**Remote-controlled tracked flail mower, 800 mm cut**

**Who it is for**
- Contractors, orchards and councils that mow banks, ditches and scrub where a ride-on machine tips and a brush cutter is too slow.
- The operator stands clear of the slope and steers by radio.

**What it must do**
- Shred grass and light scrub over a width of 800 mm.
- Set the cut anywhere from 50 to 180 mm above level ground.
- Climb 25 degree banks while working, and 30 degrees for short runs.
- Travel at 2 km/h or more under load.
- Mow for 1.5 hours at full output without a stop for energy.

**Transport and access**
- Fits a trailer bed of 2.0 by 1.25 m, in any position of its moving parts.
- No more than 450 kg, the trailer's payload.
- No higher than 900 mm, to pass under fruit trees.

**Safety**
- Radio control at 100 m in the open.
- Tracks and power stop when the signal is lost, and at a button on the machine.
- The operator can stop the cutter and still drive.
- Bystanders are protected from thrown stones. A thrown-object test comes before the first sale.

**Environment**
- Rain, dust, wet cuttings and constant vibration.
- Wear parts come from the ordinary trade.

**Business**
- 400 machines a year.
- Works cost of about 6,000 euros, bought units included.
- Processes and suppliers are open.

**Design reasoning**

**What the bank asks of the machine**

1. **Track torque.** I design for 355 kg and assume a rolling resistance of 0.17 of the load in long grass. At 25 degrees the pull is 355 × 9.81 × (0.423 + 0.154) = 2,010 N. Half of that on a 95.5 mm sprocket radius is 96 N m a side. At 30 degrees it is 108 N m.

2. **Energy.** Full output for 1.5 hours at 8.2 kW is 12.3 kWh. In lithium cells that is about 80 kg and, at some 300 euros per kWh, 3,700 euros, over half the cost aim. A 499 cc air-cooled diesel weighs 56 kg with its tank, so the diesel wins.

**Two power paths from one crankshaft**

3. **Electric tracks, belt-driven cutter.** Hydrostatic drive would need a pump, two motors, a tank and hoses, which the cost aim does not carry. Instead the engine turns a 28 V, 75 A generator, which charges two 12 V, 45 Ah batteries. Each track has a 24 V, 1.1 kW motor on a catalogue 40:1 worm reducer: 3.5 N m × 40 × 0.77 = 108 N m. At 75 rpm and 600 mm of track a turn it travels at 2.7 km/h. A spring brake is to hold it on the slope. At 30 degrees and 398 kg that takes 93 / 40 = 2.3 N m at each motor, a rating still to be agreed with the motor's supplier.

4. **Sprocket support.** The worm reducer should not carry the track's pull. A cast housing outside the hull holds the 25 mm shaft in two 6205 bearings. At the 150 N m peak the pull is 1.57 kN. Overhung, that loads the outer bearing with 1.57 × 94.5 / 44 = 3.4 kN, plus its share of track tension. Torsion on the 21 mm left under the key seat is about 82 MPa, against a shear yield of some 175 MPa for normalised C45. Bending, the key seat's notch and fatigue have still to be worked out.

5. **What is left for cutting.** The generator needs 6 N m at full output, or 6 × 110/70 = 9.4 N m at the crank. Of the engine's 21.7 N m, 12.3 remain. The 110 to 140 pulleys make that about 15 N m at the rotor. With the generator idling, the rotor can draw 30 N m as the engine bogs down.

**A head that lifts without slackening its belts**

6. **Pivot on the cross shaft.** A hinge at the floor's front lip would be simpler. But the cross shaft stands 283 mm from there and would move about 175 mm fore and aft over the lift, so no belt would stay tight. The head therefore turns about the cross shaft's own axis, on two hollow trunnions in bronze bushes. These are flanged trade bushes, 50 by 60 and cut to 15 mm long; bushes of our own size would be one more wear part that the ordinary trade does not stock. The trunnions are turned to 49.7 mm, so that stands slightly out of line do not bind them. Both belt stages keep their centre distances.

7. **Lift.** A self-locking 3,000 N actuator works on at least 185 mm: 555 N m. The head is estimated at 106 kg, so its centre of gravity could lie 530 mm ahead of the pivot. The rotor is at 255 and the castors at 533, so there is margin. A slotted lug lets the head ride up on its castors. The belts fill the right side, so the actuator pushes left of both pivot stands. The inner stand then takes 3.0 × 374/184 = 6.1 kN. For this reason the 10 mm stands close right round the 50 mm frame tube and are welded on both faces.

8. **Cutter clutch.** An electromagnetic clutch adds a costly unit, and the belts would still need a tensioner. One sprung idler on the slack strand does both jobs. The actuator gives 800 N × 0.06 m = 48 N m against 28 N m from the stretched spring. A pin under the slack strand keeps the belts in their grooves.

**Sixty knives across 800 mm**

9. **Rotor.** Twenty sets of three swinging knives stand 39 mm apart, and each set sweeps 59 mm: 19 × 39 + 59 = 800 mm, with 20 mm of overlap. The tips run on a 290 mm circle at 2,830 rpm, 43 m/s. The sets form a double helix, so they strike two at a time and balance. The tube is 89 by 5 in S355; knives are hardened 42CrMo4.

10. **Getting the rotor in.** It rises from below through slots in the 8 mm end plates. Fillers on the bolted skids then shut the slots.

**Tracks and hull**

11. **Running gear.** At this speed I leave out suspension. Each side has three rollers and an idler on M20 bolts through both webs of a folded beam. A screw moves the idler 24 mm back to fit the track and 26 mm forward as it wears.

12. **Hull.** At 400 a year, press tools and dies would weigh on every machine. The hull is 4 mm S235, laser cut, folded and welded. The front frame bolts in between the sides with a 1 mm shim each side, so welding distortion is not forced into the pivots. The engine stands low on a folded bed, which keeps the air cleaner's top at 790 mm.

**How it is made**
- Plate parts: laser cut, folded or rolled where needed, welded, powder coated; loose shims and washers are plated or blackened. Folds have an inside radius of about the sheet's thickness; threads and bearing seats are masked.
- Wheels, pulleys and drive housings: sand-cast iron, turned. Recesses have draft. Patterns are cheap enough for this volume.
- Shafts, hubs, spacers and knife bushes: turned from bar or tube.
- Rotor: welded, journals turned true, balanced to G6.3, then coated.
- Sprockets and knives: laser cut and hardened; knives also ground.
- Hoop: bent tube. Cross tubes, frame tube, flap tube and castor posts: sawn.
- Bought: engine, generator, motors, reducers, actuators, rubber tracks, belts, UCF207 bearing units, pivot bushes, castors, batteries, electrics and fasteners.

**Cables and the stop chain**
- A 150 A main fuse and a contactor feed the two motor drivers in the rear box. The generator has its own 100 A fuse.
- Looms leave through grommets in the box floor, so rain does not follow them in. The aerial stands outside the steel.
- The stop button drops a self-holding relay, which cuts tracks, actuators, starter and fuel. Loss of radio drops the contactor and the relays of the actuators, starter and fuel. Twisting the button out starts nothing.

**Order of assembly and service**
1. Weld and coat the structures; balance the rotor.
2. Shim and bolt in the front frame.
3. Fit forks, wheels, gearmotors and sprockets, then work the tracks on.
4. Fit contactor, batteries and fuses.
5. Build the head around its rotor, slide it into the bushes, then fit thrust washer, circlip and lift actuator.
6. Fit clutch, generator, engine, cross shaft, pulleys, belts and guards.
7. Fit hoop, castors, instruments and the wired control box.

For service, the engine slides 15 mm back to take up its belts, knives unbolt in place, and two screws open the deck over the fuses.

**Verdicts against the brief**
The changes called for below before release are not yet in the model: it lacks the rotor brake, the chain curtain and the slowing of the track motors above 108 N m, and still has our own knives.
- Cut width: met, 800 mm. How well it shreds scrub is to be tested.
- Cut height: met, 40 to 200 mm on level ground; below 64 mm the castor posts must be bolted higher. The castor feet reach the end plates before the actuator's lowest setting of 20.
- 25 degree climb: torque met at 355 kg, 96 against 108 N m; grip on wet grass is to be tested. The parts may add up to 398 kg, an estimate to be weighed; the climb then needs all 108 N m. The chain curtain and rotor brake come on top, so a machine that heavy must shed their weight elsewhere before release.
- 30 degrees: torque not shown. At 355 kg a short run takes all of the rated 108 N m, and the rolling resistance is assumed. At 398 kg it takes 121 N m, which the reducer allows only at reduced speed. Before release the pull in long grass must be measured, and the controller must slow the motors above 108 N m. Grip, side stability and engine lubrication on slopes are to be tested.
- Long climbs drain the batteries: about 101 A at 25 degrees against 75 A charging. The missing 26 A empties 45 Ah in 1.7 h at best; at 398 kg it is 39 A and 1.2 h, short of the 1.5 asked. The mean current over real mowing must be measured, and larger batteries fitted if they do not last.
- Speed: met up to the rated 108 N m, 2.7 km/h against 2; above that torque it has to be measured.
- Running time: met for fuel by calculation. 5.5 l × 0.84 / 0.27 kg/kWh / 8.2 kW = 2.1 h.
- Trailer bed: met. Length is 1,640 mm, or about 1,840 at most, with the head fully up, the castors bolted low and swung forward, and the stop knob pulled. Width is 1,030, or about 1,100 with castors swung out.
- Height: met, 790 mm.
- Mass: met at 355 kg, and still at 398.
- Radio range, stop on signal loss and stop button: provided for, to be tested.
- Cutter stopped while driving: missed. The belt clutch frees the rotor, but the rotor has no brake and coasts, so clean release and run-down time must be measured. Before release it needs a brake that closes when the belts are freed; its place, torque and heat have to be worked out.
- Thrown stones: missed, and the thrown-object test is still to come. The front is open below the flap, which lets tall growth in and is the weakest point of the guarding. Before release a chain curtain must close it across the full width, hung so far ahead that no chain can reach the knives or catch in the swinging castors, and shredding must be tested with it on. Where it hangs has to be worked out: the castors swing back to within about 40 mm of the knives' foremost reach, so between them no chain has room to swing.
- Weather and vibration: sealed bearings and a draining control box; to be tested. The pivot stand welds (about 80 MPa) and the head arms' toes (about 100 MPa) are estimates to be strain-gauged.
- Trade wear parts: met for belts, tracks, bearings, castors and pivot bushes; missed for knives, skids, sprockets and track wheels, which are our own. Before release the knife lugs must be redrawn for catalogue flail knives, and the rotor's sweep and balance worked out again. A question to the buyer: may skids, sprockets and track wheels come from us as spares?
- Cost: not costed; the parts list, with brake and curtain, must be priced against the 6,000 euros before release. Folded plate, sand castings, catalogue reducers and the belt clutch serve it.

design.py (build123d, millimetres) builds the pieces and their assembly, and ends with product, the parts list, where each made piece names the folder of its shop programs. Its other words: bodies: what moves as one, the first standing still; joins: how the copies of a body hold; joints: a tree, each at 0 in the pose drawn; stops: copies that meet at the end of a range; loops: pins that close a linkage; couples: gears, screws, belts and cables; rolls: how it runs on the floor; springs: their two ends; cables: drawn only; order: each copy with the way it comes from, and how far; show: about six seconds of the product at work; along: threaded on before the wire is fixed; yearly: how many are made in a year; spec: the ratings, loads, sizes and flows of such a product; drives: what moves each axis; tools: tool points with their payload. Part 1 of 5:

FILE: design.py
import math
from functools import cache

from build123d import *

# x forward, y to the left, z up; the origin lies on the floor under the rear rollers. Pairs are (x, z).

# ---- Hull
WALL = 4  # hull, beams and hood
SHEET = 2  # box, guards and flap
PLATE = 5  # cheeks and lugs
HULL_Y = 300  # half the width, outside
INNER_Y = HULL_Y - WALL
REAR_X, FRONT_X = -125, 868
FLOOR_Z, DECK_Z = 170, 406  # underside of the floor, top of the fenders
FLOOR_TOP = FLOOR_Z + WALL
FLOOR_END, FLOOR_LIP = 804, 203
FENDER_Y = 400
FENDER_NOTCH = (815, 360)  # x and y from which the fender is cut away for the head
LAP_X, LAP_Z = (60, 620), 130  # the side reaches down along the track beam
CROSS_TUBE, CROSS_TUBE_X = 40, (210, 470, 591)  # the last lies under the engine bed's front leg
RAIL, RAIL_T, RAIL_X, RAIL_BOLT_Y = 20, 3, 2, 262  # an angle under the front of the control box
WINDOW_Y, WINDOW_Z, WINDOW_W, WINDOW_H, WINDOW_DEEP = -22, 348, 196, 54, 20
METER_Y, METER_CUT, SWITCH_CUT = (-60, 60), (45.5, 26.5), (22.5, 30.5)
KEY_SWITCH = (-162, 341)  # y, z
PANEL_HOLE = 22.3  # for 22 mm panel switches
BOX_BOLT_Y, BOX_BOLT_Z = 238, 389
ROW_X, ROW_Z, ROW_PITCH, ROW_HOLES, ROW_D = 854, 196, 16, 6, 7  # holes along the side's front edge
CHEEK_SLOT, SIDE_SLOT = (835, 234, 338, 13.5), (660, 266, 340, 8)  # x, from z, to z, width
CHEEK_BOLTS = {12: [(CHEEK_SLOT[0], 269)], 8: [(ROW_X, ROW_Z + 2 * ROW_PITCH), (699, 273)]}  # by thread
SHIM = 1  # between each cheek and the hull, chosen to suit
COVER_X, COVER_PLAY, COVER_LIP = (22, 183), 1, 12  # the deck over batteries and fuses
COVER_BOLT, LEDGE, LEDGE_L, LEDGE_T = (100, 279), 26, 130, 3  # x, y of its screws
CLEAR = {3: 3.4, 4: 4.5, 6: 6.6, 8: 9, 10: 11, 12: 13.5, 20: 20.5}  # clearance holes

# ---- Running gear
TRACK_Y, TRACK_W = 405, 140
TRACK_PITCH, TRACK_LINKS = 60, 37
CARCASS, CORD, LUG_H, HORN_H = 12, 7, 14, 20  # CORD: the pitch line under the running face
SPROCKET, TEETH, SPROCKET_T, SPROCKET_TIP = (-40, 257), 10, 15, 100
SPROCKET_ROOT = TRACK_PITCH * TEETH / (2 * math.pi) - CORD
SPROCKET_PILOT, SPROCKET_PCD = 50, 82
ROLLER_X, ROLLER_R, IDLER_X, IDLER_R = (0, 260, 520), 66, 704, 95
ROLLER_Z, IDLER_Z = ROLLER_R + CARCASS + LUG_H, IDLER_R + CARCASS + LUG_H
RIM_W, WHEEL_HUB_D, WHEEL_HUB_L, WHEEL_SPAN = 22, 64, 70, 60  # WHEEL_SPAN: over both bearings
BEAM_Y, BEAM_TOP, BEAM_LOW, BEAM_X = 466, 172, 59, (-70, 756)
BEAM_W = BEAM_Y - HULL_Y
TENSION, TAKE_UP = 24, 26  # travel of the idler: back to fit the track, forward as it wears
TENSION_Z, AXLE_SLOT = 200, 45  # height of its screw, slot behind its axle
BRACKET_X, TAB_X, TAB_T, TAB_W, GUSSET_X = 346, 436, 10, 36, 520
FORK_PLAY = 0.5  # each side and above
FORK_W, FORK_TOP, FORK_X = BEAM_W - 2 * WALL - 2 * FORK_PLAY, BEAM_TOP - WALL - FORK_PLAY, (TAB_X - 16, IDLER_X - IDLER_R - 9)
SPACER_D, SPACER_BORE = 28, 20.4
AXLE_PLAY = 0.6  # lets a wheel and its spacers in between the coated webs; the axle bolt draws it up
OUTER_GAP = BEAM_Y - WALL - TRACK_Y - WHEEL_SPAN / 2 - AXLE_PLAY
HORN_SLOT = 60  # in the beam's top, for the wheels and the track's horns
INNER_GAP = TRACK_Y - WHEEL_SPAN / 2 - HULL_Y - WALL

# ---- Track drive, measured outward from the hull's side
REDUCER_W, REDUCER_PCD, WORM_OFFSET, REDUCER_RATIO = 106, 95, 63, 40  # size 063 worm reducer
REDUCER_HALF, REDUCER_TOP, REGISTER_DEEP = 72, 102, 5
MOTOR_FACE, MOTOR_BOLTS, MOTOR_L, MOTOR_BOX = 95, 70, 160, ((100, 145), 24, 66)  # its terminal box: along, half width, top
DRIVE_D, DRIVE_BEARINGS, DRIVE_ENDS = 25, (3, 47), (-104, 99)
HOUSING_D, HOUSING_FLANGE, HOUSING_L, HOUSING_PILOT = 116, 12, 74, 70
SPIGOT_R, SPIGOT_L = (HOUSING_PILOT - 0.04) / 2, WALL + REGISTER_DEEP - 1  # passes the wall and centres the reducer
HUB_START, HUB_SEAL_D, HUB_D, HUB_FLANGE, HUB_SEAT = 62, 40, 104, 12, 100
HUB_FACE = TRACK_Y - HULL_Y - SPROCKET_T / 2
DRIVE_KEYS = ((-57, 40), (81, 32))  # middle, length
KEY_W, KEY_H, KEY_IN_SHAFT, KEY_IN_HUB = 8, 7, 4, 3.3  # DIN 6885
END_WASHER_D, END_TAP, END_DRILL = 38, 24, 30  # M10 in every shaft end
BEARINGS = {"6201": (12, 32, 10, 18.4, 26.6), "6204": (20, 47, 14, 28.6, 39.6), "6205": (25, 52, 15, 33.6, 44)}  # bore, outside, width, inner ring, seal
PRESS_FIT, SHAFT_FIT, SLIP_FIT = 0.02, 0.015, 0.02  # interference of a turning outer ring (N7) and inner ring (m5); play of a hub on its shaft
BORE_CLIPS = {32: (33.7, 1.2, 1.3, 3.2), 47: (49.5, 1.75, 1.85, 4.4), 52: (55, 2, 2.15, 4.7)}  # DIN 472: groove, thickness, slot, width

# ---- Engine and belts
CRANK, CRANK_D, CRANK_HIGH = (428, 434), 25, 145
FOOT_X, FOOT_Y, FOOT_T = 120, 70, 15  # engine feet
BED_X, BED_Y, BED_SLOT = 160, 105, (-15, 5)  # the engine slides back to take up the belts, forward to fit them
BULKHEAD_H, BULKHEAD_R, DRAIN_R = 95, 10, 12  # its rear leg reaches both sides, with a drain at each corner
BED_TOE_H, BED_TOE_R = 6, 70  # its front leg runs out along a cross tube
GENERATOR, GENERATOR_PD, GENERATOR_FOOT, GENERATOR_EAR = (700, 470), 70, (0, -88), (78, -42)
GENERATOR_Y, GENERATOR_SWING = (-110, -60), 10  # its foot, and degrees each way about it: belts 30 shorter to 30 longer
GENERATOR_SOLE, GENERATOR_BLEND = 25, 40  # its cheeks run along the floor from the engine bed to the lip
PIVOT = (882, 475)  # cross shaft and head hinge
ROTOR = (255, -266)  # from the pivot
ENGINE_PD, PULLEY_PD, PULLEY_BORE, PULLEY_W, GROOVE_PITCH = 110, 140, 30, 44, 19
BELTS = {"A": (11, 8, 3.3), "B": (14, 11, 4.2)}  # datum width, height, pitch line under the top
GROOVE_ANGLE, GROOVE_DEEP = 34, 15  # ISO 4183, for A to 118 and B to 190 diameter
FIRST_Y, SECOND_Y = -183, -480  # middles of the two belt stages
GENERATOR_PITCH = 23  # to the third groove: its belt passes beside the clutch idler
GENERATOR_BELT_Y, ENGINE_PULLEY_W = FIRST_Y + GROOVE_PITCH / 2 + GENERATOR_PITCH, PULLEY_W + GENERATOR_PITCH
JOCKEY_D, JOCKEY_SPAN, JOCKEY_RIM, JOCKEY_HUB_D = 110, (-18, 12), 6, 48  # flat belt idler, as large as the engine's pulley, and its bearings
CLUTCH, CLUTCH_JOCKEY, CLUTCH_TRAVEL = (530, 330), (95, 86), 32.8  # to the end of the actuator's stroke, where the idler frees 32 mm of belt
CLUTCH_PIN, CLUTCH_SLOT, CLUTCH_OUT = (14, -64), 22, 13  # the actuator's pin, its slot, and the stroke left once the belt is tight
SPRING_PIN, SPRING_SPAN, SPRING_D, SPRING_WIRE, SPRING_TURNS = (24, -108), 203, 26, 3, 35.75  # 150 N engaged, 268 N released
CLUTCH_ARM_Y, CLUTCH_ARM_T, CLUTCH_GAP, CLUTCH_SHOULDER = -208, 6, 21, 45
KEEPER_D, KEEPER_L, KEEPER_BORE, KEEPER_TAP = 14, 62, (9, 11), 26  # holds the slack belt in its grooves
TENSIONER, TENSIONER_SLOT = (203, -28), (-21, 19)  # along and across the outer guard; 22 of slack to put the idler in, 24 of take-up
SLOT_WASHER_D = 100  # shuts that slot at every setting
SHAFT_D = 35  # cross shaft and rotor stubs, for UCF207
UCF_SIDE, UCF_BOLTS, UCF_FLANGE = 117, 92, 16

# ---- Guards
GUARD_Y, GUARD_W, GUARD_R, GUARD_FRONT_R, GUARD_FACE_L = -229, 92, 80, 95, 387
FIRST_SPAN = math.dist(CRANK, PIVOT)
GUARD_TOP_L = math.sqrt(FIRST_SPAN**2 - (GUARD_FRONT_R - GUARD_R) ** 2)
GUARD_TILT = math.degrees(math.atan2(PIVOT[1] - CRANK[1], PIVOT[0] - CRANK[0]) + math.asin((GUARD_FRONT_R - GUARD_R) / FIRST_SPAN))
GUARD_STUDS, GUARD_STUD_Y, GUARD_BOLTS = (82, 420), -190, ((82, -63), (362, -66))
DOUBLER, DOUBLER_SHIFT, DOUBLER_TURN = (46, 32), 9, -42  # the plate under the guard's front screw
CHEVRONS, CHEVRON_X, CHEVRON_PITCH, FAN_SLOTS = 5, 104, 49, 8
OUTER_R, OUTER_W, PETALS, DRAIN = 93, 114, 6, (84, -75)  # DRAIN: radius and angle from the rotor
SECOND_SPAN, SECOND_TILT = math.hypot(*ROTOR), math.degrees(math.atan2(ROTOR[1], ROTOR[0]))
OUTER_STUDS, OUTER_STUD_OFF = ((67, -1), (292, -1), (215, 1), (320, 1)), 114

# ---- Front frame and lift
FRAME_TUBE, FRAME_WALL, FRAME_X, FRAME_Z = 50, 4, 775, 335
STAND_T, STAND_R, ARM_T = 10, 44, 12
STAND_COLLAR, STAND_PLAY = 14, 0.6  # each stand closes round the tube, and is welded all round on both faces
STAND_Y = (GUARD_Y, -45)  # right-hand faces of the two stands
TRUNNION_D, TRUNNION_BORE, TRUNNION_L, BUSH_D, BUSH_FLANGE = 49.7, 38, 37, 60, 5  # runs with play in a trade bush 50 x 60
THRUST_D, THRUST_T = 76, 3  # the washer under the circlip bears on the stand itself
ARM_Y = (STAND_Y[0] - BUSH_FLANGE - ARM_T, STAND_Y[1] - BUSH_FLANGE - ARM_T - 2)  # the right pivot locates the head, the left one floats
TRUNNION_GROOVE = (ARM_T + BUSH_FLANGE + STAND_T + THRUST_T + 0.4, 2.15, 47)  # DIN 471: place, width, diameter
LIFT_BASE, LIFT_LUG, LIFT_Y, LIFT_RANGE = (519, 215), (15, -195), 150, (-11, 25.5)  # cut 20 to 200 high
LIFT_FLOAT = 40  # a slot lets the head ride on its castors
ACTUATORS = {  # pin to pin drawn in, stroke, pin hole, eye, slot, rod, tube, motor, motor length, gearbox, rod left out
    "lift": (345, 125, 10.2, 28, 6.2, 25, 38, 46, 92, 45, 62),
    "clutch": (172, 50, 6.4, 20, 0, 20, 33, 38, 58, 30, 34)}

# ---- Head, measured from the pivot
HOOD_Y = 404  # half the width, inside
END_T = 8
END_Y = HOOD_Y + END_T
HOOD_REAR, HOOD_LIP_ANGLE, HOOD_LIP = 52, 62, 70
HOOD = [(HOOD_REAR, -315), (HOOD_REAR, -180), (158, -74), (318, -74), (430, -157)]
BRACE_IN, BRACE_LAP, BRACE_T = 15, 20, 3  # a strip inside the rear slope makes a box of it, which carries the lift from lug to arms
ARM_HEEL, ARM_TOE = -205, 180  # the arms' feet reach round both folds
FLAP_DOWN, FLAP_TUBE, FLAP_BORE, FLAP_ROD, FLAP_Y, FLAP_OPEN = 32, 16, 11, 10, 402, 90
FLAP_STOP_Y, FLAP_STOP_L = 300, 22  # two heels land on the lip while the flap still leans forward
FLAP_GROOVE = (FLAP_Y + 0.6, 1.05, 8)  # DIN 6799: place, width, diameter
HOOP_FOOT, HOOP_LEAN, HOOP_L, HOOP_D, HOOP_WALL, HOOP_R = (389, -198), 24, 315, 22, 2, 60
HOOP_Y = END_Y + WALL + HOOP_D / 2
HOOP_BOLTS = ((-25, 42), (-25, 10))
MESH_LOW, MESH_T, MESH_PITCH, MESH_STRAND = (76, 98), 1.5, (22, 13), 1.4
END_LOW, STUB_SLOT, STUB_HOLE = -391, 38, 44  # the end plate's edge ahead of the rotor's way in
SKID_LOW, SKID_FLAT, SKID_RAMP, SKID_ENDS, SKID_W = -419, (261, 318), 15, (24, 80), 25  # the sole runs 8 under the knives, its ends turned up
SKID_TOP, SKID_HOLES = -361, [(300, -374), (380, -374)]
SKIRT_L, SKIRT_ANGLE, SKIRT_T, SKIRT_LAP = 140, 38, 3, 36  # shuts the hood behind the knives
SKIRT_BOLTS, SKIRT_PITCH = 4, 150
POST_X, POST, POST_TOP, POST_HOLE_Z, POST_PITCH, POST_HOLES, POST_BOLTS = 521, (40, 25), -87, -111, 25, 7, (1, 3)
CASTOR_X, CASTOR_Y, CASTOR_H, CASTOR_D, CASTOR_TRAIL = 533, 446, 194, 150, 30
CASTOR_PLATE, CASTOR_BOLTS, CASTOR_TURN = (100, 112), (74, 86), (48, 0)
CUT, STATIONS, STATION_PITCH = 800, 20, 39  # the knives stand in a double helix of one turn
ROTOR_D, ROTOR_WALL, ROTOR_L, PLUG_D, PLUG_L = 89, 5, 796, 81, 20  # the tube's ends are bored for the stubs
WEIGHT_T, WEIGHT_H, WEIGHT_ARC, WEIGHT_Y = 8, 12, 46, 390  # 30 g each
KNIFE_PIVOT, KNIFE_TIP, KNIFE_W, KNIFE_T, KNIFE_BEND, KNIFE_BEVEL = 70, 145, 32, 4, 42, 30
KNIFE_BUSH, KNIFE_BUSH_L, LUG_T, KNIFE_PLAY = 16, 13.2, 6, 0.3
LUG_GAP = KNIFE_BUSH_L + 0.4  # room for the coat; the bolt draws the lugs onto the bush
KNIFE_REACH = (CUT - (STATIONS - 1) * STATION_PITCH) / 2

# ---- Control box and electrics
BOX_FRONT, BOX_TOP, BOX_RIDGE, BOX_EAVE = 20, 536, -49, 473
LID_FRONT, LID_LIP_Z, HINGE_D, HINGE_Y, HINGE_PITCH = 44, 459, 14, 190, 4.5
LATCH_Z, LATCH_SCREWS, CLINCH_D = 442, (-14, -27), 5.4  # holes for M4 clinch nuts
LATCH_LIP = 3  # of the keeper's hook
SEAL_W, SEAL, SEAL_LEDGE = 9, (3, 2.2), 14  # under the lid's rear edge, free and squeezed: it keeps the latch taut
DRIVER_X, DRIVER_Y, DRIVER_BOLTS = -56, 160, (70, 136)
BOARD_X, BOARD, BOARD_HOLES, BOARD_T, STANDOFF = -58, (104, 150), (94, 140), 1.6, 10
BOARD_TERMINALS = (-32, -11, 11, 32)  # along each short edge
GROMMET, GROMMET_D = (-56, 264), 40
STOP_BUTTON, AERIAL = (-28, 474), (-95, 440)  # on the left end of the box
BATTERY, BATTERY_X, STRAP_BOLT_Y, PAD = (197, 165, 170), 124, 187, (8, 5.5)  # PAD: free and squeezed
STRAP_T, FUSE_Y, FUSE_POSTS, FUSE_H = 3, 95, 40, 36  # both fuses sit on the battery strap, under the deck
CABLE_CLIPS = ((330, 1, 16), (580, 1, 16), (460, -1, 4))  # x, side, bore
CLIP_Z, CLIP_DROP = 322, 20  # the stud, and the cables under it
CONTACTOR, SWITCHGEAR_BOLTS = (-45, 0), 84  # x, y on the floor
THROTTLE_X, THROTTLE_Y, THROTTLE_H, THROTTLE_T = (-18, 80), -358, 115, 3
THROTTLE_BOLTS, THROTTLE_BOLT_Y, KNOB, LEVER = (2, 65), -378, (-341, 468), (62, 458)  # KNOB: y, z

CUT_OUT = Mode.SUBTRACT


# ---------------------------------------------------------------- drawing aids
def turned(point, angle, about=(0, 0)):
    c, s = math.cos(math.radians(angle)), math.sin(math.radians(angle))
    return (about[0] + c * point[0] - s * point[1], about[1] + s * point[0] + c * point[1])


def polar(r, angle, about=(0, 0)):
    return turned((r, 0), angle, about)


def plus(a, b, times=1):
    return tuple(p + times * q for p, q in zip(a, b))


def outline(points):
    """A face through points (x, y); a third number rounds that corner."""
    spots, ends = [Vector(*p[:2]) for p in points], []
    for k, p in enumerate(points):
        a, b = (spots[k - 1] - spots[k]).normalized(), (spots[(k + 1) % len(spots)] - spots[k]).normalized()
        r, half = p[2] if len(p) > 2 else 0, math.radians(a.get_angle(b)) / 2
        back = r / math.tan(half)
        ends.append((spots[k] + a * back, spots[k] + (a + b).normalized() * (r / math.sin(half) - r) if r else None, spots[k] + b * back))
    edges = []
    for k, (start, crown, end) in enumerate(ends):
        if (start - ends[k - 1][2]).length > 1e-6:
            edges.append(Edge.make_line(ends[k - 1][2], start))
        if crown is not None:
            edges.append(Edge.make_three_point_arc(start, crown, end))
    return Face(Wire(edges))


def folded(points, t, r=None):
    """The section of a folded sheet that lies to the left of the points; r is the inside radius, t if left out."""
    r, spots = r or t, [Vector(*p) for p in points]
    ways = [(b - a).normalized() for a, b in zip(spots, spots[1:])]
    near, far = [], []
    for p, a, b in zip(spots, ways[:1] + ways, ways + ways[-1:]):
        left, turn = Vector(-a.Y - b.Y, a.X + b.X) * (t / (1 + a.dot(b))), a.cross(b).Z
        radii = (0, 0) if abs(turn) < 1e-9 else (r + t, r) if turn > 0 else (r, r + t)
        near.append((p.X, p.Y, radii[0]))
        far.append((p.X + left.X, p.Y + left.Y, radii[1]))
    return outline(near + far[::-1])


def wraps(wheels):
    """Where a belt meets and leaves each wheel (x, y, r), anticlockwise; a negative r presses on its back. Gives angles."""
    leave = [math.degrees(math.atan2(b[1] - a[1], b[0] - a[0]) - math.asin((b[2] - a[2]) / math.dist(a[:2], b[:2]))) - 90 for a, b in zip(wheels, wheels[1:] + wheels[:1])]
    return [(leave[k - 1], leave[k - 1] + math.copysign((math.copysign(1, w[2]) * (leave[k] - leave[k - 1])) % 360, w[2])) for k, w in enumerate(wheels)]


def loop(wheels, out=0):
    """The closed line round the wheels, moved outward by out."""
    arcs = [[polar(w[2] + out, a, w) for a in (on, (on + off) / 2, off)] for w, (on, off) in zip(wheels, wraps(wheels))]
    return Wire([e for k, arc in enumerate(arcs) for e in (Edge.make_line(arcs[k - 1][2], arc[0]), Edge.make_three_point_arc(*arc))])


def link(a, ra, b, rb):
    """Two circles and the tangents between them."""
    return Face(loop([(*a, ra), (*b, rb)]))


def rolled(start, heading, moves, t):
    """The section of a rolled strip: lengths and (angle, outside radius), turning left."""
    sides = []
    for inset in (0, t):
        at, way, edges = polar(inset, heading + 90, start), heading, []
        for move in moves:
            if isinstance(move, tuple):
                angle, r = move[0], move[1] - inset
                centre = polar(r, way + 90, at)
                edges.append(Edge.make_three_point_arc(at, polar(r, way - 90 + angle / 2, centre), at := polar(r, way - 90 + angle, centre)))
                way += angle
            else:
                edges.append(Edge.make_line(at, at := polar(move, way, at)))
        sides.append(edges)
    a, b = sides
    return Face(Wire([*a, Edge.make_line(a[-1] @ 1, b[-1] @ 1), *b[::-1], Edge.make_line(b[0] @ 0, a[0] @ 0)]))


def half_section(points):
    """A lathe profile (r, z), ready to revolve about z."""
    return Plane.XZ * outline(points)


def upright(y):
    """The sketch plane (x, z) at y; a positive extrusion goes toward -y."""
    return Plane.XZ.offset(-y)


def holes(d, spots):
    with Locations(*spots):
        Circle(d / 2, mode=CUT_OUT)


def brick(x, y, z, r=0):
    """A box between the limits x, y and z, its edges rounded by r."""
    box = Solid.make_box(x[1] - x[0], y[1] - y[0], z[1] - z[0], Plane((x[0], y[0], z[0])))
    return box.fillet(r, box.edges()) if r else box


def bar(d, a, b, r=0):
    """A cylinder from a to b, its rims rounded by r."""
    way = Vector(b) - Vector(a)
    solid = Solid.make_cylinder(d / 2, way.length, Plane(a, z_dir=way))
    return solid.fillet(r, solid.edges().filter_by(GeomType.CIRCLE)) if r else solid


def block(x, y, z, mode=Mode.ADD, r=0):
    add(brick(x, y, z, r), mode=mode)


def rod(d, a, b, mode=Mode.ADD, r=0):
    add(bar(d, a, b, r), mode=mode)


def pin_y(d, at, y, mode=Mode.ADD, r=0):
    rod(d, (at[0], y[0], at[1]), (at[0], y[1], at[1]), mode, r)


def pin_z(d, at, z, mode=Mode.ADD, r=0):
    rod(d, (*at, z[0]), (*at, z[1]), mode, r)


def square(a, b=None, about=(0, 0)):
    """Four places, a by b apart."""
    return [(about[0] + i * a / 2, about[1] + j * (b or a) / 2) for i in (-1, 1) for j in (-1, 1)]


def ring_of(r, count, first=0, about=(0, 0)):
    return [polar(r, first + 360 * k / count, about) for k in range(count)]


def box_tube(w, h, wall, length, plane=Plane.XZ):
    with BuildPart() as tube:
        with BuildSketch(plane):
            RectangleRounded(w, h, 2 * wall)
            RectangleRounded(w - 2 * wall, h - 2 * wall, wall, mode=CUT_OUT)
        extrude(amount=length / 2, both=True)
    return tube.part


def keyway(d, middle, length):
    """Cuts the seat of a parallel key into a shaft along z, on its +x side."""
    seat = extrude(Plane((d / 2 - KEY_IN_SHAFT, 0, middle), x_dir=(0, 0, 1), z_dir=(1, 0, 0)) * key_outline(length), amount=KEY_H, dir=(1, 0, 0), mode=Mode.PRIVATE)
    add(seat, mode=CUT_OUT)


def key_outline(length):
    return link((-(length - KEY_W) / 2, 0), KEY_W / 2, ((length - KEY_W) / 2, 0), KEY_W / 2)


def hub_keyway(bore, z):
    block((0, bore / 2 + KEY_IN_HUB), (-KEY_W / 2, KEY_W / 2), z, CUT_OUT)


def end_thread(z, way):
    """M10 in a shaft's end at z; way points into the shaft."""
    pin_z(10, (0, 0), (z, z + way * END_TAP), CUT_OUT)
    pin_z(8.5, (0, 0), (z, z + way * END_DRILL), CUT_OUT)


GUARD_CLIP = [turned((GUARD_STUDS[1] + s * 15, GUARD_R - SHEET - WALL), GUARD_TILT, CRANK) for s in (-1, 1)]
FLAP_AXIS = turned((FLAP_DOWN, SHEET + FLAP_TUBE / 2), -HOOD_LIP_ANGLE, HOOD[-1])
HOOP_HOLES = [turned(p, -HOOP_LEAN, HOOP_FOOT) for p in HOOP_BOLTS]
SKIRT_BOLT_AT = [((k - (SKIRT_BOLTS - 1) / 2) * SKIRT_PITCH, HOOD[0][1] + SKIRT_LAP / 2) for k in range(SKIRT_BOLTS)]  # y, z
POST_BOLT_AT = [(POST_X, POST_HOLE_Z - k * POST_PITCH) for k in POST_BOLTS]
POST_LOW = CASTOR_H + PLATE - PIVOT[1]
CLUTCH_BASE = plus(plus(CLUTCH, CLUTCH_PIN), (ACTUATORS["clutch"][0] + CLUTCH_OUT, 0))
SPRING_BASE = plus(plus(CLUTCH, SPRING_PIN), (SPRING_SPAN, 0))
LIFT_PIN = plus(PIVOT, LIFT_LUG)
LIFT_TILT = math.degrees(math.atan2(LIFT_PIN[1] - LIFT_BASE[1], LIFT_PIN[0] - LIFT_BASE[0]))


# ---------------------------------------------------------------- hull: S235, MIG welded
def make_side_plate_right():
    with BuildPart() as plate:
        with BuildSketch(Plane.YZ.offset(REAR_X + WALL)):
            add(folded([(0, LAP_Z), (0, DECK_Z), (INNER_Y - FENDER_Y, DECK_Z)], WALL))
        extrude(amount=FRONT_X - REAR_X - WALL)
        with BuildSketch(Plane.XZ):
            add(outline([(REAR_X, FLOOR_Z), (LAP_X[0] - 30, FLOOR_Z), (LAP_X[0], LAP_Z), (REAR_X, LAP_Z)]))
            add(outline([(FRONT_X, FLOOR_Z), (LAP_X[1] + 30, FLOOR_Z), (LAP_X[1], LAP_Z), (FRONT_X, LAP_Z)]))
            with Locations(SPROCKET):
                Circle(HOUSING_PILOT / 2 + 0.2)
                with Locations(*ring_of(REDUCER_PCD / 2, 4, 45)):
                    Circle(CLEAR[8] / 2)
            with Locations(*CHEEK_BOLTS[8]):
                Circle(CLEAR[8] / 2)
            with Locations(*[(ROW_X, ROW_Z + k * ROW_PITCH) for k in range(ROW_HOLES)]):
                Circle(ROW_D / 2)
            for x, low, high, width in (CHEEK_SLOT, SIDE_SLOT):
                add(link((x, low), width / 2, (x, high), width / 2))
        extrude(amount=WALL, mode=CUT_OUT)
        block((FENDER_NOTCH[0], FRONT_X), (INNER_Y - FENDER_Y, INNER_Y - FENDER_NOTCH[1]), (DECK_Z - WALL, DECK_Z), CUT_OUT)
        for x in THROTTLE_BOLTS:
            pin_z(CLEAR[6], (x, THROTTLE_BOLT_Y + INNER_Y), (DECK_Z - WALL, DECK_Z), CUT_OUT)
    return plate.part


def make_side_plate_left():
    with BuildPart() as plate:
        add(mirror(make_side_plate_right(), Plane.XZ, mode=Mode.PRIVATE))
        for x in THROTTLE_BOLTS:  # the throttle stands on the right fender only
            pin_z(CLEAR[6], (x, -THROTTLE_BOLT_Y - INNER_Y), (DECK_Z - WALL, DECK_Z))
    return plate.part


def make_floor():
    with BuildPart() as floor:
        with BuildSketch(Plane.XZ):
            add(folded([(REAR_X + WALL, 0), (FLOOR_END, 0), (FLOOR_END, FLOOR_LIP - FLOOR_Z)], WALL))
        extrude(amount=INNER_Y, both=True)
        with BuildSketch():
            with Locations(*square(2 * FOOT_X, 2 * FOOT_Y, (CRANK[0] + sum(BED_SLOT) / 2, 0))):
                SlotCenterToCenter(BED_SLOT[1] - BED_SLOT[0], 32)  # a socket reaches the engine's bolts, and water drains
            with Locations(*[(BATTERY_X, s * STRAP_BOLT_Y) for s in (-1, 1)]):
                Circle(CLEAR[8] / 2)
            with Locations(*[plus(CONTACTOR, (s * SWITCHGEAR_BOLTS / 2, 0)) for s in (-1, 1)]):
                Circle(CLEAR[6] / 2)
        extrude(amount=WALL, mode=CUT_OUT)
    return floor.part


def make_rear_wall():
    with BuildPart() as wall:
        with BuildSketch(Plane.YZ):
            add(outline([(-HULL_Y, FLOOR_Z, 3), (HULL_Y, FLOOR_Z, 3), (HULL_Y, DECK_Z), (-HULL_Y, DECK_Z)]))
            with Locations((WINDOW_Y, WINDOW_Z)):
                RectangleRounded(WINDOW_W, WINDOW_H, 2, mode=CUT_OUT)
            holes(PANEL_HOLE, [KEY_SWITCH])
            holes(CLEAR[6], [(s * BOX_BOLT_Y, BOX_BOLT_Z) for s in (-1, 1)])
        extrude(amount=WALL)
    return wall.part


def make_panel_recess():
    w, h, deep, bend = WINDOW_W / 2 + SHEET, WINDOW_H / 2 + SHEET, WINDOW_DEEP + SHEET, 2 * SHEET + 1
    with BuildPart() as tray:
        with BuildSketch(Plane.XZ):
            add(folded([(-w, deep), (-w, 0), (w, 0), (w, deep)], SHEET))
        extrude(amount=h - bend, both=True)
        with BuildSketch(Plane.YZ):
            add(folded([(-h, deep), (-h, 0), (h, 0), (h, deep)], SHEET))
        extrude(amount=w - bend, both=True)
        with BuildSketch():
            with Locations(*[(y, 0) for y in METER_Y]):
                Rectangle(*METER_CUT)
            Rectangle(*SWITCH_CUT)
        extrude(amount=SHEET, mode=CUT_OUT)
    return tray.part


def make_cross_tube():
    return box_tube(CROSS_TUBE, CROSS_TUBE, 3, 2 * INNER_Y)


def make_box_rail():
    with BuildPart() as rail:
        with BuildSketch(Plane.XZ):
            add(folded([(BOX_FRONT - RAIL_X, -RAIL), (BOX_FRONT - RAIL_X, 0), (-12, 0)], RAIL_T))
        extrude(amount=INNER_Y, both=True)
        for s in (-1, 1):
            pin_z(CLEAR[6], (0, s * RAIL_BOLT_Y), (-RAIL_T, 0), CUT_OUT)
    return rail.part


def make_deck_cover():
    rear, front = COVER_X
    with BuildPart() as cover:
        with BuildSketch(Plane.XZ):
            add(folded([(front, -COVER_LIP), (front, 0), (rear, 0), (rear, -COVER_LIP)], SHEET))
        extrude(amount=INNER_Y - COVER_PLAY, both=True)
        for s in (-1, 1):
            pin_z(CLEAR[6] + 1, (COVER_BOLT[0], s * COVER_BOLT[1]), (-SHEET, 0), CUT_OUT)
    return cover.part


def make_cover_ledge():
    """y = 0 lies on the hull's left side."""
    with BuildPart() as ledge:
        with BuildSketch(Plane.YZ):
            add(folded([(0, -LEDGE), (0, 0), (-LEDGE, 0)], LEDGE_T))
        extrude(amount=LEDGE_L / 2, both=True)
        pin_z(CLEAR[6], (0, COVER_BOLT[1] - INNER_Y), (-LEDGE_T, 0), CUT_OUT)
    return ledge.part


def make_track_beam_right():
    """An upturned channel; y = 0 is the middle of the track."""
    outer, inner = TRACK_Y - BEAM_Y, TRACK_Y - HULL_Y
    rear, front = BEAM_X
    with BuildPart() as beam:
        with BuildSketch(Plane.YZ.offset(rear)):
            add(folded([(inner, BEAM_LOW), (inner, BEAM_TOP), (outer, BEAM_TOP), (outer, BEAM_LOW)], WALL))
        extrude(amount=front - rear)
        with BuildSketch(Plane.XZ):
            add(outline([(rear, BEAM_TOP), (rear, BEAM_TOP - 10), (-17, BEAM_LOW, 12), (front, BEAM_LOW, 22), (front, BEAM_TOP)]))
            holes(CLEAR[20], [(x, ROLLER_Z) for x in ROLLER_X])
            add(link((IDLER_X - AXLE_SLOT, IDLER_Z), CLEAR[20] / 2, (front, IDLER_Z), CLEAR[20] / 2), mode=CUT_OUT)
        extrude(amount=BEAM_W, both=True, mode=Mode.INTERSECT)
        with BuildSketch(Plane.XY.offset(BEAM_TOP)):
            with Locations((rear, 0)):
                RectangleRounded(2 * (SPROCKET[0] + 95 - rear), HORN_SLOT, 5)
            with Locations((front, 0)):
                RectangleRounded(2 * (front - IDLER_X + TENSION + IDLER_R - 4), HORN_SLOT, 5)
            with Locations((TAB_X + (TAB_T + TAKE_UP - TENSION) / 2, 0)):  # its ends stop the tab
                RectangleRounded(TENSION + TAKE_UP + TAB_T + 0.4, TAB_W + 8, 2)
        extrude(amount=-WALL, mode=CUT_OUT)
    return beam.part


def make_track_beam_left():
    return mirror(make_track_beam_right(), Plane.XZ)


def make_beam_gusset():
    with BuildPart() as gusset:
        with BuildSketch(Plane.YZ):
            add(outline([(0, 0), (BEAM_W - 10, 0), (BEAM_W - 10, 5), (8, 70), (0, 70)]))
        extrude(amount=PLATE / 2, both=True)
    return gusset.part


def make_tension_bracket():
    high = TENSION_Z - BEAM_TOP
    with BuildPart() as bracket:
        with BuildSketch(Plane.YZ):
            add(outline([(-36, 0), (36, 0), (14, high + 16, 8), (-14, high + 16, 8)]))
            holes(CLEAR[10], [(0, high)])
        extrude(amount=TAB_T)
    return bracket.part


BED_H = CRANK[1] - CRANK_HIGH - FLOOR_TOP


def make_engine_bed():
    """The rear leg is a bulkhead across the hull; the front one stands over a cross tube and ends in round toes."""
    toe = BED_Y + BED_TOE_R
    with BuildPart() as bed:
        with BuildSketch(Plane.XZ):
            add(folded([(BED_X, 0), (BED_X, BED_H), (-BED_X, BED_H), (-BED_X, 0)], PLATE))
        extrude(amount=INNER_Y, both=True)
        with BuildSketch(Plane.YZ):
            add(outline([(BED_Y, BED_H), (BED_Y, BULKHEAD_H, BULKHEAD_R), (INNER_Y, BULKHEAD_H), (INNER_Y, BED_H)]))
            with Locations((INNER_Y, 0)):
                Circle(DRAIN_R)
            mirror(about=Plane.YZ)
        extrude(amount=-BED_X, mode=CUT_OUT)
        with BuildSketch(Plane.YZ):
            add(link((toe, BED_TOE_H + BED_TOE_R), BED_TOE_R, (toe, BED_H), BED_TOE_R))
            add(outline([(toe, 0), (INNER_Y, 0), (INNER_Y, BED_H), (toe, BED_H)]))
            mirror(about=Plane.YZ)
        extrude(amount=BED_X, mode=CUT_OUT)
        with BuildSketch(Plane.XY.offset(BED_H)):
            with Locations(*square(2 * FOOT_X, 2 * FOOT_Y, (sum(BED_SLOT) / 2, 0))):
                SlotCenterToCenter(BED_SLOT[1] - BED_SLOT[0], CLEAR[10])
        extrude(amount=-PLATE, mode=CUT_OUT)
    return bed.part


def make_bed_web():
    """Braces the bed against the engine's shaking and the pull of the belts."""
    x, z = BED_X - PLATE, BED_H - PLATE
    with BuildPart() as web:
        with BuildSketch(Plane.XZ):
            add(outline([(-x, 0), (x, 0), (x, z - 8), (x - 8, z), (8 - x, z), (-x, z - 8)]))
            holes(60, [(s * x / 2, z / 2) for s in (-1, 1)])
        extrude(amount=WALL / 2, both=True)
    return web.part


def make_battery_tray():
    half = BATTERY[0] / 2 + SHEET + 0.2
    with BuildPart() as tray:
        with BuildSketch(Plane.XZ):
            add(folded([(-half, 25), (-half, 0), (half, 0), (half, 25)], SHEET))
        extrude(amount=BATTERY[1], both=True)
    return tray.part


def make_battery_strap():
    y, high, end = BATTERY[1] + PAD[1], BATTERY[2] + SHEET + PAD[1], STRAP_BOLT_Y + 12
    with BuildPart() as strap:
        with BuildSketch(Plane.YZ):
            add(folded([(-end, 0), (-y, 0), (-y, high), (y, high), (y, 0), (end, 0)], STRAP_T))
        extrude(amount=20, both=True)
        for s in (-1, 1):
            pin_z(CLEAR[8], (0, s * STRAP_BOLT_Y), (0, STRAP_T), CUT_OUT)
    return strap.part


def make_guard_stay():
    """Stands on the floor, carries the clutch arm and the rear of the inner guard; drawn square to the guard's top."""
    x, top = GUARD_STUDS[0], GUARD_R - SHEET
    foot = [turned((v - CRANK[0], FLOOR_TOP - CRANK[1]), -GUARD_TILT) for v in (CLUTCH[0] - 50, CLUTCH[0] + 45)]
    with BuildPart() as stay:
        with BuildSketch(Plane.YZ.offset(0)):
            add(folded([(GUARD_STUD_Y - GUARD_Y + 15, top), (0, top), (0, foot[1][1])], PLATE))
        extrude(amount=2 * x)
        with BuildSketch(Plane.XZ):
            add(outline([(x - 14, top), (x - 14, -85, 20), *foot, (x + 32, -105, 20), (x + 14, -80, 20), (x + 14, top)]))
            holes(CLEAR[8], GUARD_BOLTS[:1])
            holes(10.2, [turned(plus(CLUTCH, CRANK, -1), -GUARD_TILT)])
        extrude(amount=GUARD_W, both=True, mode=Mode.INTERSECT)
    return stay.part


KEEPER = [(0, 0), (KEEPER_D / 2, 0), (KEEPER_D / 2, KEEPER_L - 1), (KEEPER_D / 2 - 1, KEEPER_L), (0, KEEPER_L)]


def make_belt_keeper():
    """A pin on the guard stay, under the slack strand; the guard's screw goes into its foot, whose thread begins clear of the weld."""
    with BuildPart() as keeper:
        revolve(half_section(KEEPER), Axis.Z)
        pin_z(KEEPER_BORE[0], (0, 0), (0, KEEPER_BORE[1]), CUT_OUT)
        pin_z(8, (0, 0), (0, KEEPER_TAP), CUT_OUT)
        pin_z(6.8, (0, 0), (0, KEEPER_TAP + 5), CUT_OUT)
    return keeper.part


def make_clutch_anchor():
    """One of a pair; its nose reaches back over the spring to the actuator."""
    low, (x, z) = FLOOR_TOP - CLUTCH_BASE[1], plus(SPRING_BASE, CLUTCH_BASE, -1)
    with BuildPart() as anchor:
        with BuildSketch(Plane.XZ):
            add(outline([(x - 12, low), (x + 36, low), (x + 14, 11, 15), (-10, 11, 9), (-10, -11, 9), (x - 12, -22, 6)]))
            holes(6.3, [(0, 0), (x, z)])
        extrude(amount=CLUTCH_ARM_T)
    return anchor.part


def make_lift_anchor():
    low = FLOOR_TOP - LIFT_BASE[1]
    with BuildPart() as anchor:
        with BuildSketch(Plane.XZ):
            add(outline([(-75, low), (11, low), (9, 11, 8), (-25, 11, 15)]))
            holes(10.2, [(0, 0)])
        extrude(amount=PLATE / 2, both=True)
    return anchor.part


def make_generator_cheek():
    x, z = plus(GENERATOR, GENERATOR_FOOT)
    low, rear, front = FLOOR_TOP - z, CRANK[0] + BED_X - x, FLOOR_END - WALL - x
    sole = low + GENERATOR_SOLE
    with BuildPart() as cheek:
        with BuildSketch(Plane.XZ):
            add(outline([(rear, low), (front - PLATE, low), (front, low + PLATE), (front, sole), (40, sole, GENERATOR_BLEND), (16, 16, 12), (-16, 16, 12), (-50, sole, GENERATOR_BLEND), (rear, sole)]))
            holes(CLEAR[10], [(0, 0)])
            holes(2 * DRAIN_R, [(rear, low)])
        extrude(amount=PLATE)
    return cheek.part


# ---------------------------------------------------------------- front frame, bolted between the hull's sides
CHEEK_Y = INNER_Y - SHIM - PLATE  # the cheeks' inner faces


def cheek_outline():
    edge = [(680, 255), (760, 205), (FRONT_X - 2, 205), (FRONT_X - 2, 345), (830, 375), (735, 375), (680, 295)]
    with BuildSketch() as cheek:
        add(outline([plus(p, PIVOT, -1) + (12,) for p in edge]))
        for size, spots in CHEEK_BOLTS.items():
            holes(CLEAR[size], [plus(p, PIVOT, -1) for p in spots])
    return cheek.sketch


def make_cheek():
    with BuildPart() as cheek:
        with BuildSketch(Plane.XZ):
            add(cheek_outline())
        extrude(amount=-PLATE)
    return cheek.part


def make_cheek_shim():
    with BuildPart() as shim:
        with BuildSketch(Plane.XZ):
            add(cheek_outline())
        extrude(amount=-SHIM)
    return shim.part


def make_frame_tube():
    return box_tube(FRAME_TUBE, FRAME_TUBE, FRAME_WALL, 2 * CHEEK_Y)


TUBE_REAR, TUBE_FRONT, TUBE_TOP = FRAME_X - FRAME_TUBE / 2, FRAME_X + FRAME_TUBE / 2, FRAME_Z + FRAME_TUBE / 2
COLLAR_REAR, COLLAR_FRONT, COLLAR_LOW = TUBE_REAR - STAND_COLLAR, TUBE_FRONT + STAND_COLLAR, TUBE_TOP - FRAME_TUBE - STAND_COLLAR
STAND_FOOT = [(COLLAR_REAR, TUBE_TOP, 20), (COLLAR_REAR, COLLAR_LOW, 20), (COLLAR_FRONT, COLLAR_LOW, 20), (TUBE_FRONT + 30, TUBE_TOP + 25, 30), polar(STAND_R - 2, -55, PIVOT), PIVOT]
STAND_TAP = plus(turned(GUARD_BOLTS[1], GUARD_TILT, CRANK), PIVOT, -1)


def stand_outline(*rear):
    with BuildSketch() as stand:
        add(outline([plus(p[:2], PIVOT, -1) + p[2:] for p in [*STAND_FOOT, *rear]]))
        Circle(STAND_R)
        holes(BUSH_D, [(0, 0)])
        with Locations(plus((TUBE_FRONT, TUBE_TOP), PIVOT, -1)):  # the tube's top and front locate the stand
            RectangleRounded(FRAME_TUBE + STAND_PLAY, FRAME_TUBE + STAND_PLAY, 1.5 * FRAME_WALL, align=Align.MAX, mode=CUT_OUT)
    return stand.sketch


def make_pivot_stand():
    with BuildPart() as stand:
        with BuildSketch(Plane.XZ):
            add(stand_outline((GUARD_CLIP[1][0] + 8, PIVOT[1] + 30), GUARD_CLIP[1], GUARD_CLIP[0], (GUARD_CLIP[0][0] + 6, PIVOT[1] + 15, 20), (TUBE_REAR + 14, TUBE_TOP + 65, 20)))
            holes(8, [STAND_TAP])
        extrude(amount=-STAND_T)
    return stand.part


def make_inner_stand():
    with BuildPart() as stand:
        with BuildSketch(Plane.XZ):
            add(stand_outline(polar(STAND_R - 2, 145, PIVOT)))
        extrude(amount=-STAND_T)
    return stand.part


def make_guard_clip():
    with BuildPart() as clip:
        with BuildSketch():
            add(outline([(-15, 0), (15, 0), (15, GUARD_STUD_Y - GUARD_Y + 15, 6), (-15, GUARD_STUD_Y - GUARD_Y + 15, 6)]))
        extrude(amount=WALL)
    return clip.part


def make_generator_strap():
    """Its slot lets the generator swing about its foot to tighten the belt."""
    x, z = plus((FRAME_X, TUBE_TOP), plus(GENERATOR, GENERATOR_EAR), -1)
    arm, foot = plus(GENERATOR_EAR, GENERATOR_FOOT, -1), plus(GENERATOR_FOOT, GENERATOR_EAR, -1)
    with BuildPart() as strap:
        with BuildSketch(Plane.XZ):
            add(outline([(x - 17, z), (x + 19, z), (26, -8, 10), (4, 30, 8), (-24, 26, 8), (-24, 6), (-15, -20)]))
            SlotArc(Edge.make_three_point_arc(*[turned(arm, k * GENERATOR_SWING, foot) for k in (-1, 0, 1)]), CLEAR[8], mode=CUT_OUT)
        extrude(amount=PLATE)
    return strap.part


PIVOT_BUSH = [(TRUNNION_D / 2 + 0.65, 0), (BUSH_D / 2 + 4, 0), (BUSH_D / 2 + 4, BUSH_FLANGE), (BUSH_D / 2 + 0.04, BUSH_FLANGE), (BUSH_D / 2 + 0.04, BUSH_FLANGE + STAND_T - 0.5),
              (BUSH_D / 2 - 0.46, BUSH_FLANGE + STAND_T), (TRUNNION_D / 2 + 0.15, BUSH_FLANGE + STAND_T), (TRUNNION_D / 2 + 0.15, 0.5)]


def make_pivot_bush():
    with BuildPart() as bush:
        revolve(half_section(PIVOT_BUSH), Axis.Z)
    return bush.part


def make_thrust_washer():
    return make_ring(TRUNNION_D + 0.4, THRUST_D, THRUST_T)


# ---------------------------------------------------------------- running gear
def bearing_bore(d, low, high, mouth, shoulder, press=PRESS_FIT):
    """From the mouth inward: lead-in, circlip groove above high, seat down to low, and the shoulder's opening."""
    (groove, _, slot, _), r = BORE_CLIPS[d], (d - press) / 2
    return [(r + 0.8, mouth), (r, mouth - 0.8), (r, high + slot), (groove / 2, high + slot), (groove / 2, high), (r, high), (r, low), (shoulder / 2, low)]


def wheel_profile(r):
    """Rim, web and hub of a cast wheel, with draft in the recesses."""
    hub, end, rim, web = WHEEL_HUB_D / 2, WHEEL_HUB_L / 2, RIM_W / 2, 5
    side = [(hub - 1, end), (hub, end - 1), (hub, 18), (hub + 2.5, 17), (hub + 3.5, web, 4), (r - 14, web, 3), (r - 12, rim), (r - 1.5, rim), (r, rim - 1.5)]
    lower = [(hub + 1, -end), (hub + 2, -end + 1)] + [(p[0], -p[1], *p[2:]) for p in side[4:]]
    return [(20.5, -end), *lower, *side[::-1], *bearing_bore(47, -WHEEL_SPAN / 2, WHEEL_SPAN / 2, end, 41)]


def make_roller():
    with BuildPart() as wheel:
        revolve(half_section(wheel_profile(ROLLER_R)), Axis.Z)
    return wheel.part


def make_idler():
    with BuildPart() as wheel:
        revolve(half_section(wheel_profile(IDLER_R)), Axis.Z)
    return wheel.part


def sleeve_profile(d, bore, length):
    return [(bore / 2, 0), (d / 2 - 0.3, 0), (d / 2, 0.3), (d / 2, length - 0.3), (d / 2 - 0.3, length), (bore / 2, length)]


SLEEVES = {  # outside, bore, length
    "Wheel spacer": (SPACER_D, SPACER_BORE, WHEEL_SPAN - 2 * BEARINGS["6204"][2]),
    "Roller spacer short": (SPACER_D, SPACER_BORE, OUTER_GAP),
    "Roller spacer long": (SPACER_D, SPACER_BORE, INNER_GAP),
    "Idler spacer short": (SPACER_D, SPACER_BORE, OUTER_GAP - WALL - FORK_PLAY),
    "Idler spacer long": (SPACER_D, SPACER_BORE, INNER_GAP - WALL - FORK_PLAY),
    "Jockey spacer": (18, 12.2, JOCKEY_SPAN[1] - JOCKEY_SPAN[0] - 2 * BEARINGS["6201"][2]),
    "Clutch standoff": (22, 12.2, FIRST_Y + JOCKEY_SPAN[0] - CLUTCH_ARM_Y),
    "Tensioner standoff": (24, 12.2, -SECOND_Y + JOCKEY_SPAN[0] - END_Y - SHEET),
    "Clutch boss": (24, 12.2, CLUTCH_SHOULDER - 0.6),
    "Knife bush": (KNIFE_BUSH, 10.2, KNIFE_BUSH_L)}


def make_sleeve(name):
    with BuildPart() as sleeve:
        revolve(half_section(sleeve_profile(*SLEEVES[name])), Axis.Z)
    return sleeve.part


def make_wheel_spacer():
    return make_sleeve("Wheel spacer")


def make_roller_spacer_short():
    return make_sleeve("Roller spacer short")


def make_roller_spacer_long():
    return make_sleeve("Roller spacer long")


def make_idler_spacer_short():
    return make_sleeve("Idler spacer short")


def make_idler_spacer_long():
    return make_sleeve("Idler spacer long")


def make_idler_fork():
    """Slides inside the beam; the origin is the middle of the idler's axle."""
    top, rear, neck = FORK_TOP - IDLER_Z, FORK_X[0] - IDLER_X, FORK_X[1] - IDLER_X
    with BuildPart() as fork:
        with BuildSketch(Plane.YZ.offset(rear)):
            add(folded([(FORK_W / 2, -24), (FORK_W / 2, top), (-FORK_W / 2, top), (-FORK_W / 2, -24)], WALL))
        extrude(amount=24 - rear)
        with BuildSketch(Plane.XZ):
            add(outline([(rear, top), (rear, 0, 5), (neck, 0, 10), (neck + 40, -24, 10), (24, -24, 20), (24, 24, 20), (neck, 24, 5), (neck, top)]))
            holes(CLEAR[20], [(0, 0)])
        extrude(amount=FORK_W, both=True, mode=Mode.INTERSECT)
    return fork.part


def make_fork_rib():
    """A pair under the fork's top carries the tab."""
    length = FORK_X[1] - FORK_X[0]
    with BuildPart() as rib:
        with BuildSketch(Plane.XZ):
            add(outline([(0, 0), (0, -28, 4), (60, -28, 20), (length, -12, 4), (length, 0)]))
        extrude(amount=WALL / 2, both=True)
    return rib.part


def make_tension_tab():
    high = TENSION_Z - FORK_TOP
    with BuildPart() as tab:
        with BuildSketch(Plane.YZ):
            add(outline([(-TAB_W / 2, 0), (TAB_W / 2, 0), (14, high + 15, 8), (-14, high + 15, 8)]))
            holes(CLEAR[10], [(0, high)])
        extrude(amount=TAB_T)
    return tab.part


def make_sprocket():
    tooth = [(SPROCKET_ROOT - 4, -16), (SPROCKET_TIP, -7, 3), (SPROCKET_TIP, 7, 3), (SPROCKET_ROOT - 4, 16)]
    with BuildPart() as sprocket:
        with BuildSketch():
            Circle(SPROCKET_ROOT)
            with PolarLocations(0, TEETH, 18):
                add(outline(tooth))
            holes(SPROCKET_PILOT + 0.3, [(0, 0)])
            holes(CLEAR[10], ring_of(SPROCKET_PCD / 2, 4))
            holes(20, ring_of(62, 4, 45))
        extrude(amount=SPROCKET_T)
    return sprocket.part

SPROCKET_HUB = [(DRIVE_D / 2 + 0.5, HUB_START), (HUB_SEAL_D / 2 - 1, HUB_START), (HUB_SEAL_D / 2, HUB_START + 3), (HUB_SEAL_D / 2, HOUSING_L + 3), (HUB_SEAL_D / 2 + 8, HUB_FACE - HUB_FLANGE),
                (HUB_D / 2 - 1, HUB_FACE - HUB_FLANGE), (HUB_D / 2, HUB_FACE - HUB_FLANGE + 1), (HUB_D / 2, HUB_FACE - 1), (HUB_D / 2 - 1, HUB_FACE), (SPROCKET_PILOT / 2, HUB_FACE),
                (SPROCKET_PILOT / 2, HUB_FACE + SPROCKET_T - 2), (SPROCKET_PILOT / 2 - 1, HUB_FACE + SPROCKET_T - 1), (20, HUB_FACE + SPROCKET_T - 1), (20, HUB_SEAT),
                (DRIVE_D / 2, HUB_SEAT), (DRIVE_D / 2, HUB_START + 0.5)]


def make_sprocket_hub():
    with BuildPart() as hub:
        revolve(half_section(SPROCKET_HUB), Axis.Z)
        hub_keyway(DRIVE_D, (HUB_START, HUB_SEAT))
        for spot in ring_of(SPROCKET_PCD / 2, 4):
            pin_z(10, spot, (HUB_FACE - HUB_FLANGE, HUB_FACE), CUT_OUT)
    return hub.part


def shaft_profile(steps):
    """A solid shaft from rows (diameter, from, to), chamfered at both ends."""
    edge = [p for d, a, b in steps for p in ((d / 2, a), (d / 2, b))]
    (r0, z0), (r1, z1) = edge[0], edge[-1]
    return [(0, z0), (r0 - 1, z0), (r0, z0 + 1), *edge[1:-1], (r1, z1 - 1), (r1 - 1, z1), (0, z1)]


DRIVE_COLLAR = (DRIVE_BEARINGS[0] + BEARINGS["6205"][2], DRIVE_BEARINGS[1])
DRIVE_SHAFT = shaft_profile([(DRIVE_D - SLIP_FIT, DRIVE_ENDS[0], DRIVE_BEARINGS[0] - 1), (DRIVE_D + SHAFT_FIT, DRIVE_BEARINGS[0], DRIVE_COLLAR[0]), (31, *DRIVE_COLLAR),
                             (DRIVE_D + SHAFT_FIT, DRIVE_COLLAR[1], HUB_START - 1), (DRIVE_D - SLIP_FIT, HUB_START, DRIVE_ENDS[1])])


def make_drive_shaft():
    with BuildPart() as shaft:
        revolve(half_section(DRIVE_SHAFT), Axis.Z)
        for middle, length in DRIVE_KEYS:
            keyway(DRIVE_D, middle, length)
        end_thread(DRIVE_ENDS[1], -1)
    return shaft.part


DRIVE_HOUSING = [(22.5, -SPIGOT_L), (SPIGOT_R - 0.8, -SPIGOT_L), (SPIGOT_R, 0.8 - SPIGOT_L), (SPIGOT_R, 0), (HOUSING_D / 2 - 1, 0), (HOUSING_D / 2, 1), (HOUSING_D / 2, HOUSING_FLANGE - 1),
                 (HOUSING_D / 2 - 1, HOUSING_FLANGE), (34, HOUSING_FLANGE), (34, HOUSING_L - 1), (33, HOUSING_L), *bearing_bore(52, DRIVE_BEARINGS[0], HUB_START, HOUSING_L, 45, press=0)]


def make_drive_housing():
    with BuildPart() as housing:
        revolve(half_section(DRIVE_HOUSING), Axis.Z)
        for spot in ring_of(REDUCER_PCD / 2, 4, 45):
            pin_z(CLEAR[8], spot, (0, HOUSING_FLANGE), CUT_OUT)
    return housing.part


def make_end_washer():
    with BuildPart() as washer:
        with BuildSketch():
            Circle(END_WASHER_D / 2)
            holes(CLEAR[10], [(0, 0)])
        extrude(amount=PLATE)
    return washer.part


# ---------------------------------------------------------------- belt drives
def groove(pd, section, z):
    """A V groove for the belt of that section, going toward +z."""
    w, _, under = BELTS[section]
    rim, floor = pd / 2 + BELTS["B"][2], pd / 2 + under - GROOVE_DEEP + (3 if section == "A" else 0)
    half = lambda r: w / 2 + (r - pd / 2) * math.tan(math.radians(GROOVE_ANGLE / 2))
    return [(rim, z - half(rim)), (floor, z - half(floor)), (floor, z + half(floor)), (rim, z + half(rim))]


def pulley_profile(pd, bore, w, recess):
    """z = 0 is the face on the shaft's shoulder; a wider pulley has the generator's groove there."""
    rim, first = pd / 2 + BELTS["B"][2], (PULLEY_W - GROOVE_PITCH) / 2
    belts = [("A", first)] * (w > PULLEY_W) + [("B", w - first - GROOVE_PITCH), ("B", w - first)]
    grooves = [p for section, z in belts for p in groove(pd, section, z)]
    dish = [(26, 0), (28, 14, 4), (rim - 26, 14, 4), (rim - 24, 0)] if recess else []
    return [(bore / 2 + 0.5, 0), *dish, (rim - 0.8, 0), (rim, 0.8), *grooves, (rim, w - 0.8), (rim - 0.8, w), *[(p[0], w - p[1], *p[2:]) for p in dish[::-1]], (bore / 2, w), (bore / 2, 0.5)]


PULLEY = pulley_profile(PULLEY_PD, PULLEY_BORE, PULLEY_W, True)
ENGINE_PULLEY = pulley_profile(ENGINE_PD, CRANK_D, ENGINE_PULLEY_W, False)


def make_pulley():
    with BuildPart() as pulley:
        revolve(half_section(PULLEY), Axis.Z)
        hub_keyway(PULLEY_BORE, (0, PULLEY_W))
    return pulley.part


def make_engine_pulley():
    with BuildPart() as pulley:
        revolve(half_section(ENGINE_PULLEY), Axis.Z)
        hub_keyway(CRANK_D, (0, ENGINE_PULLEY_W))
    return pulley.part
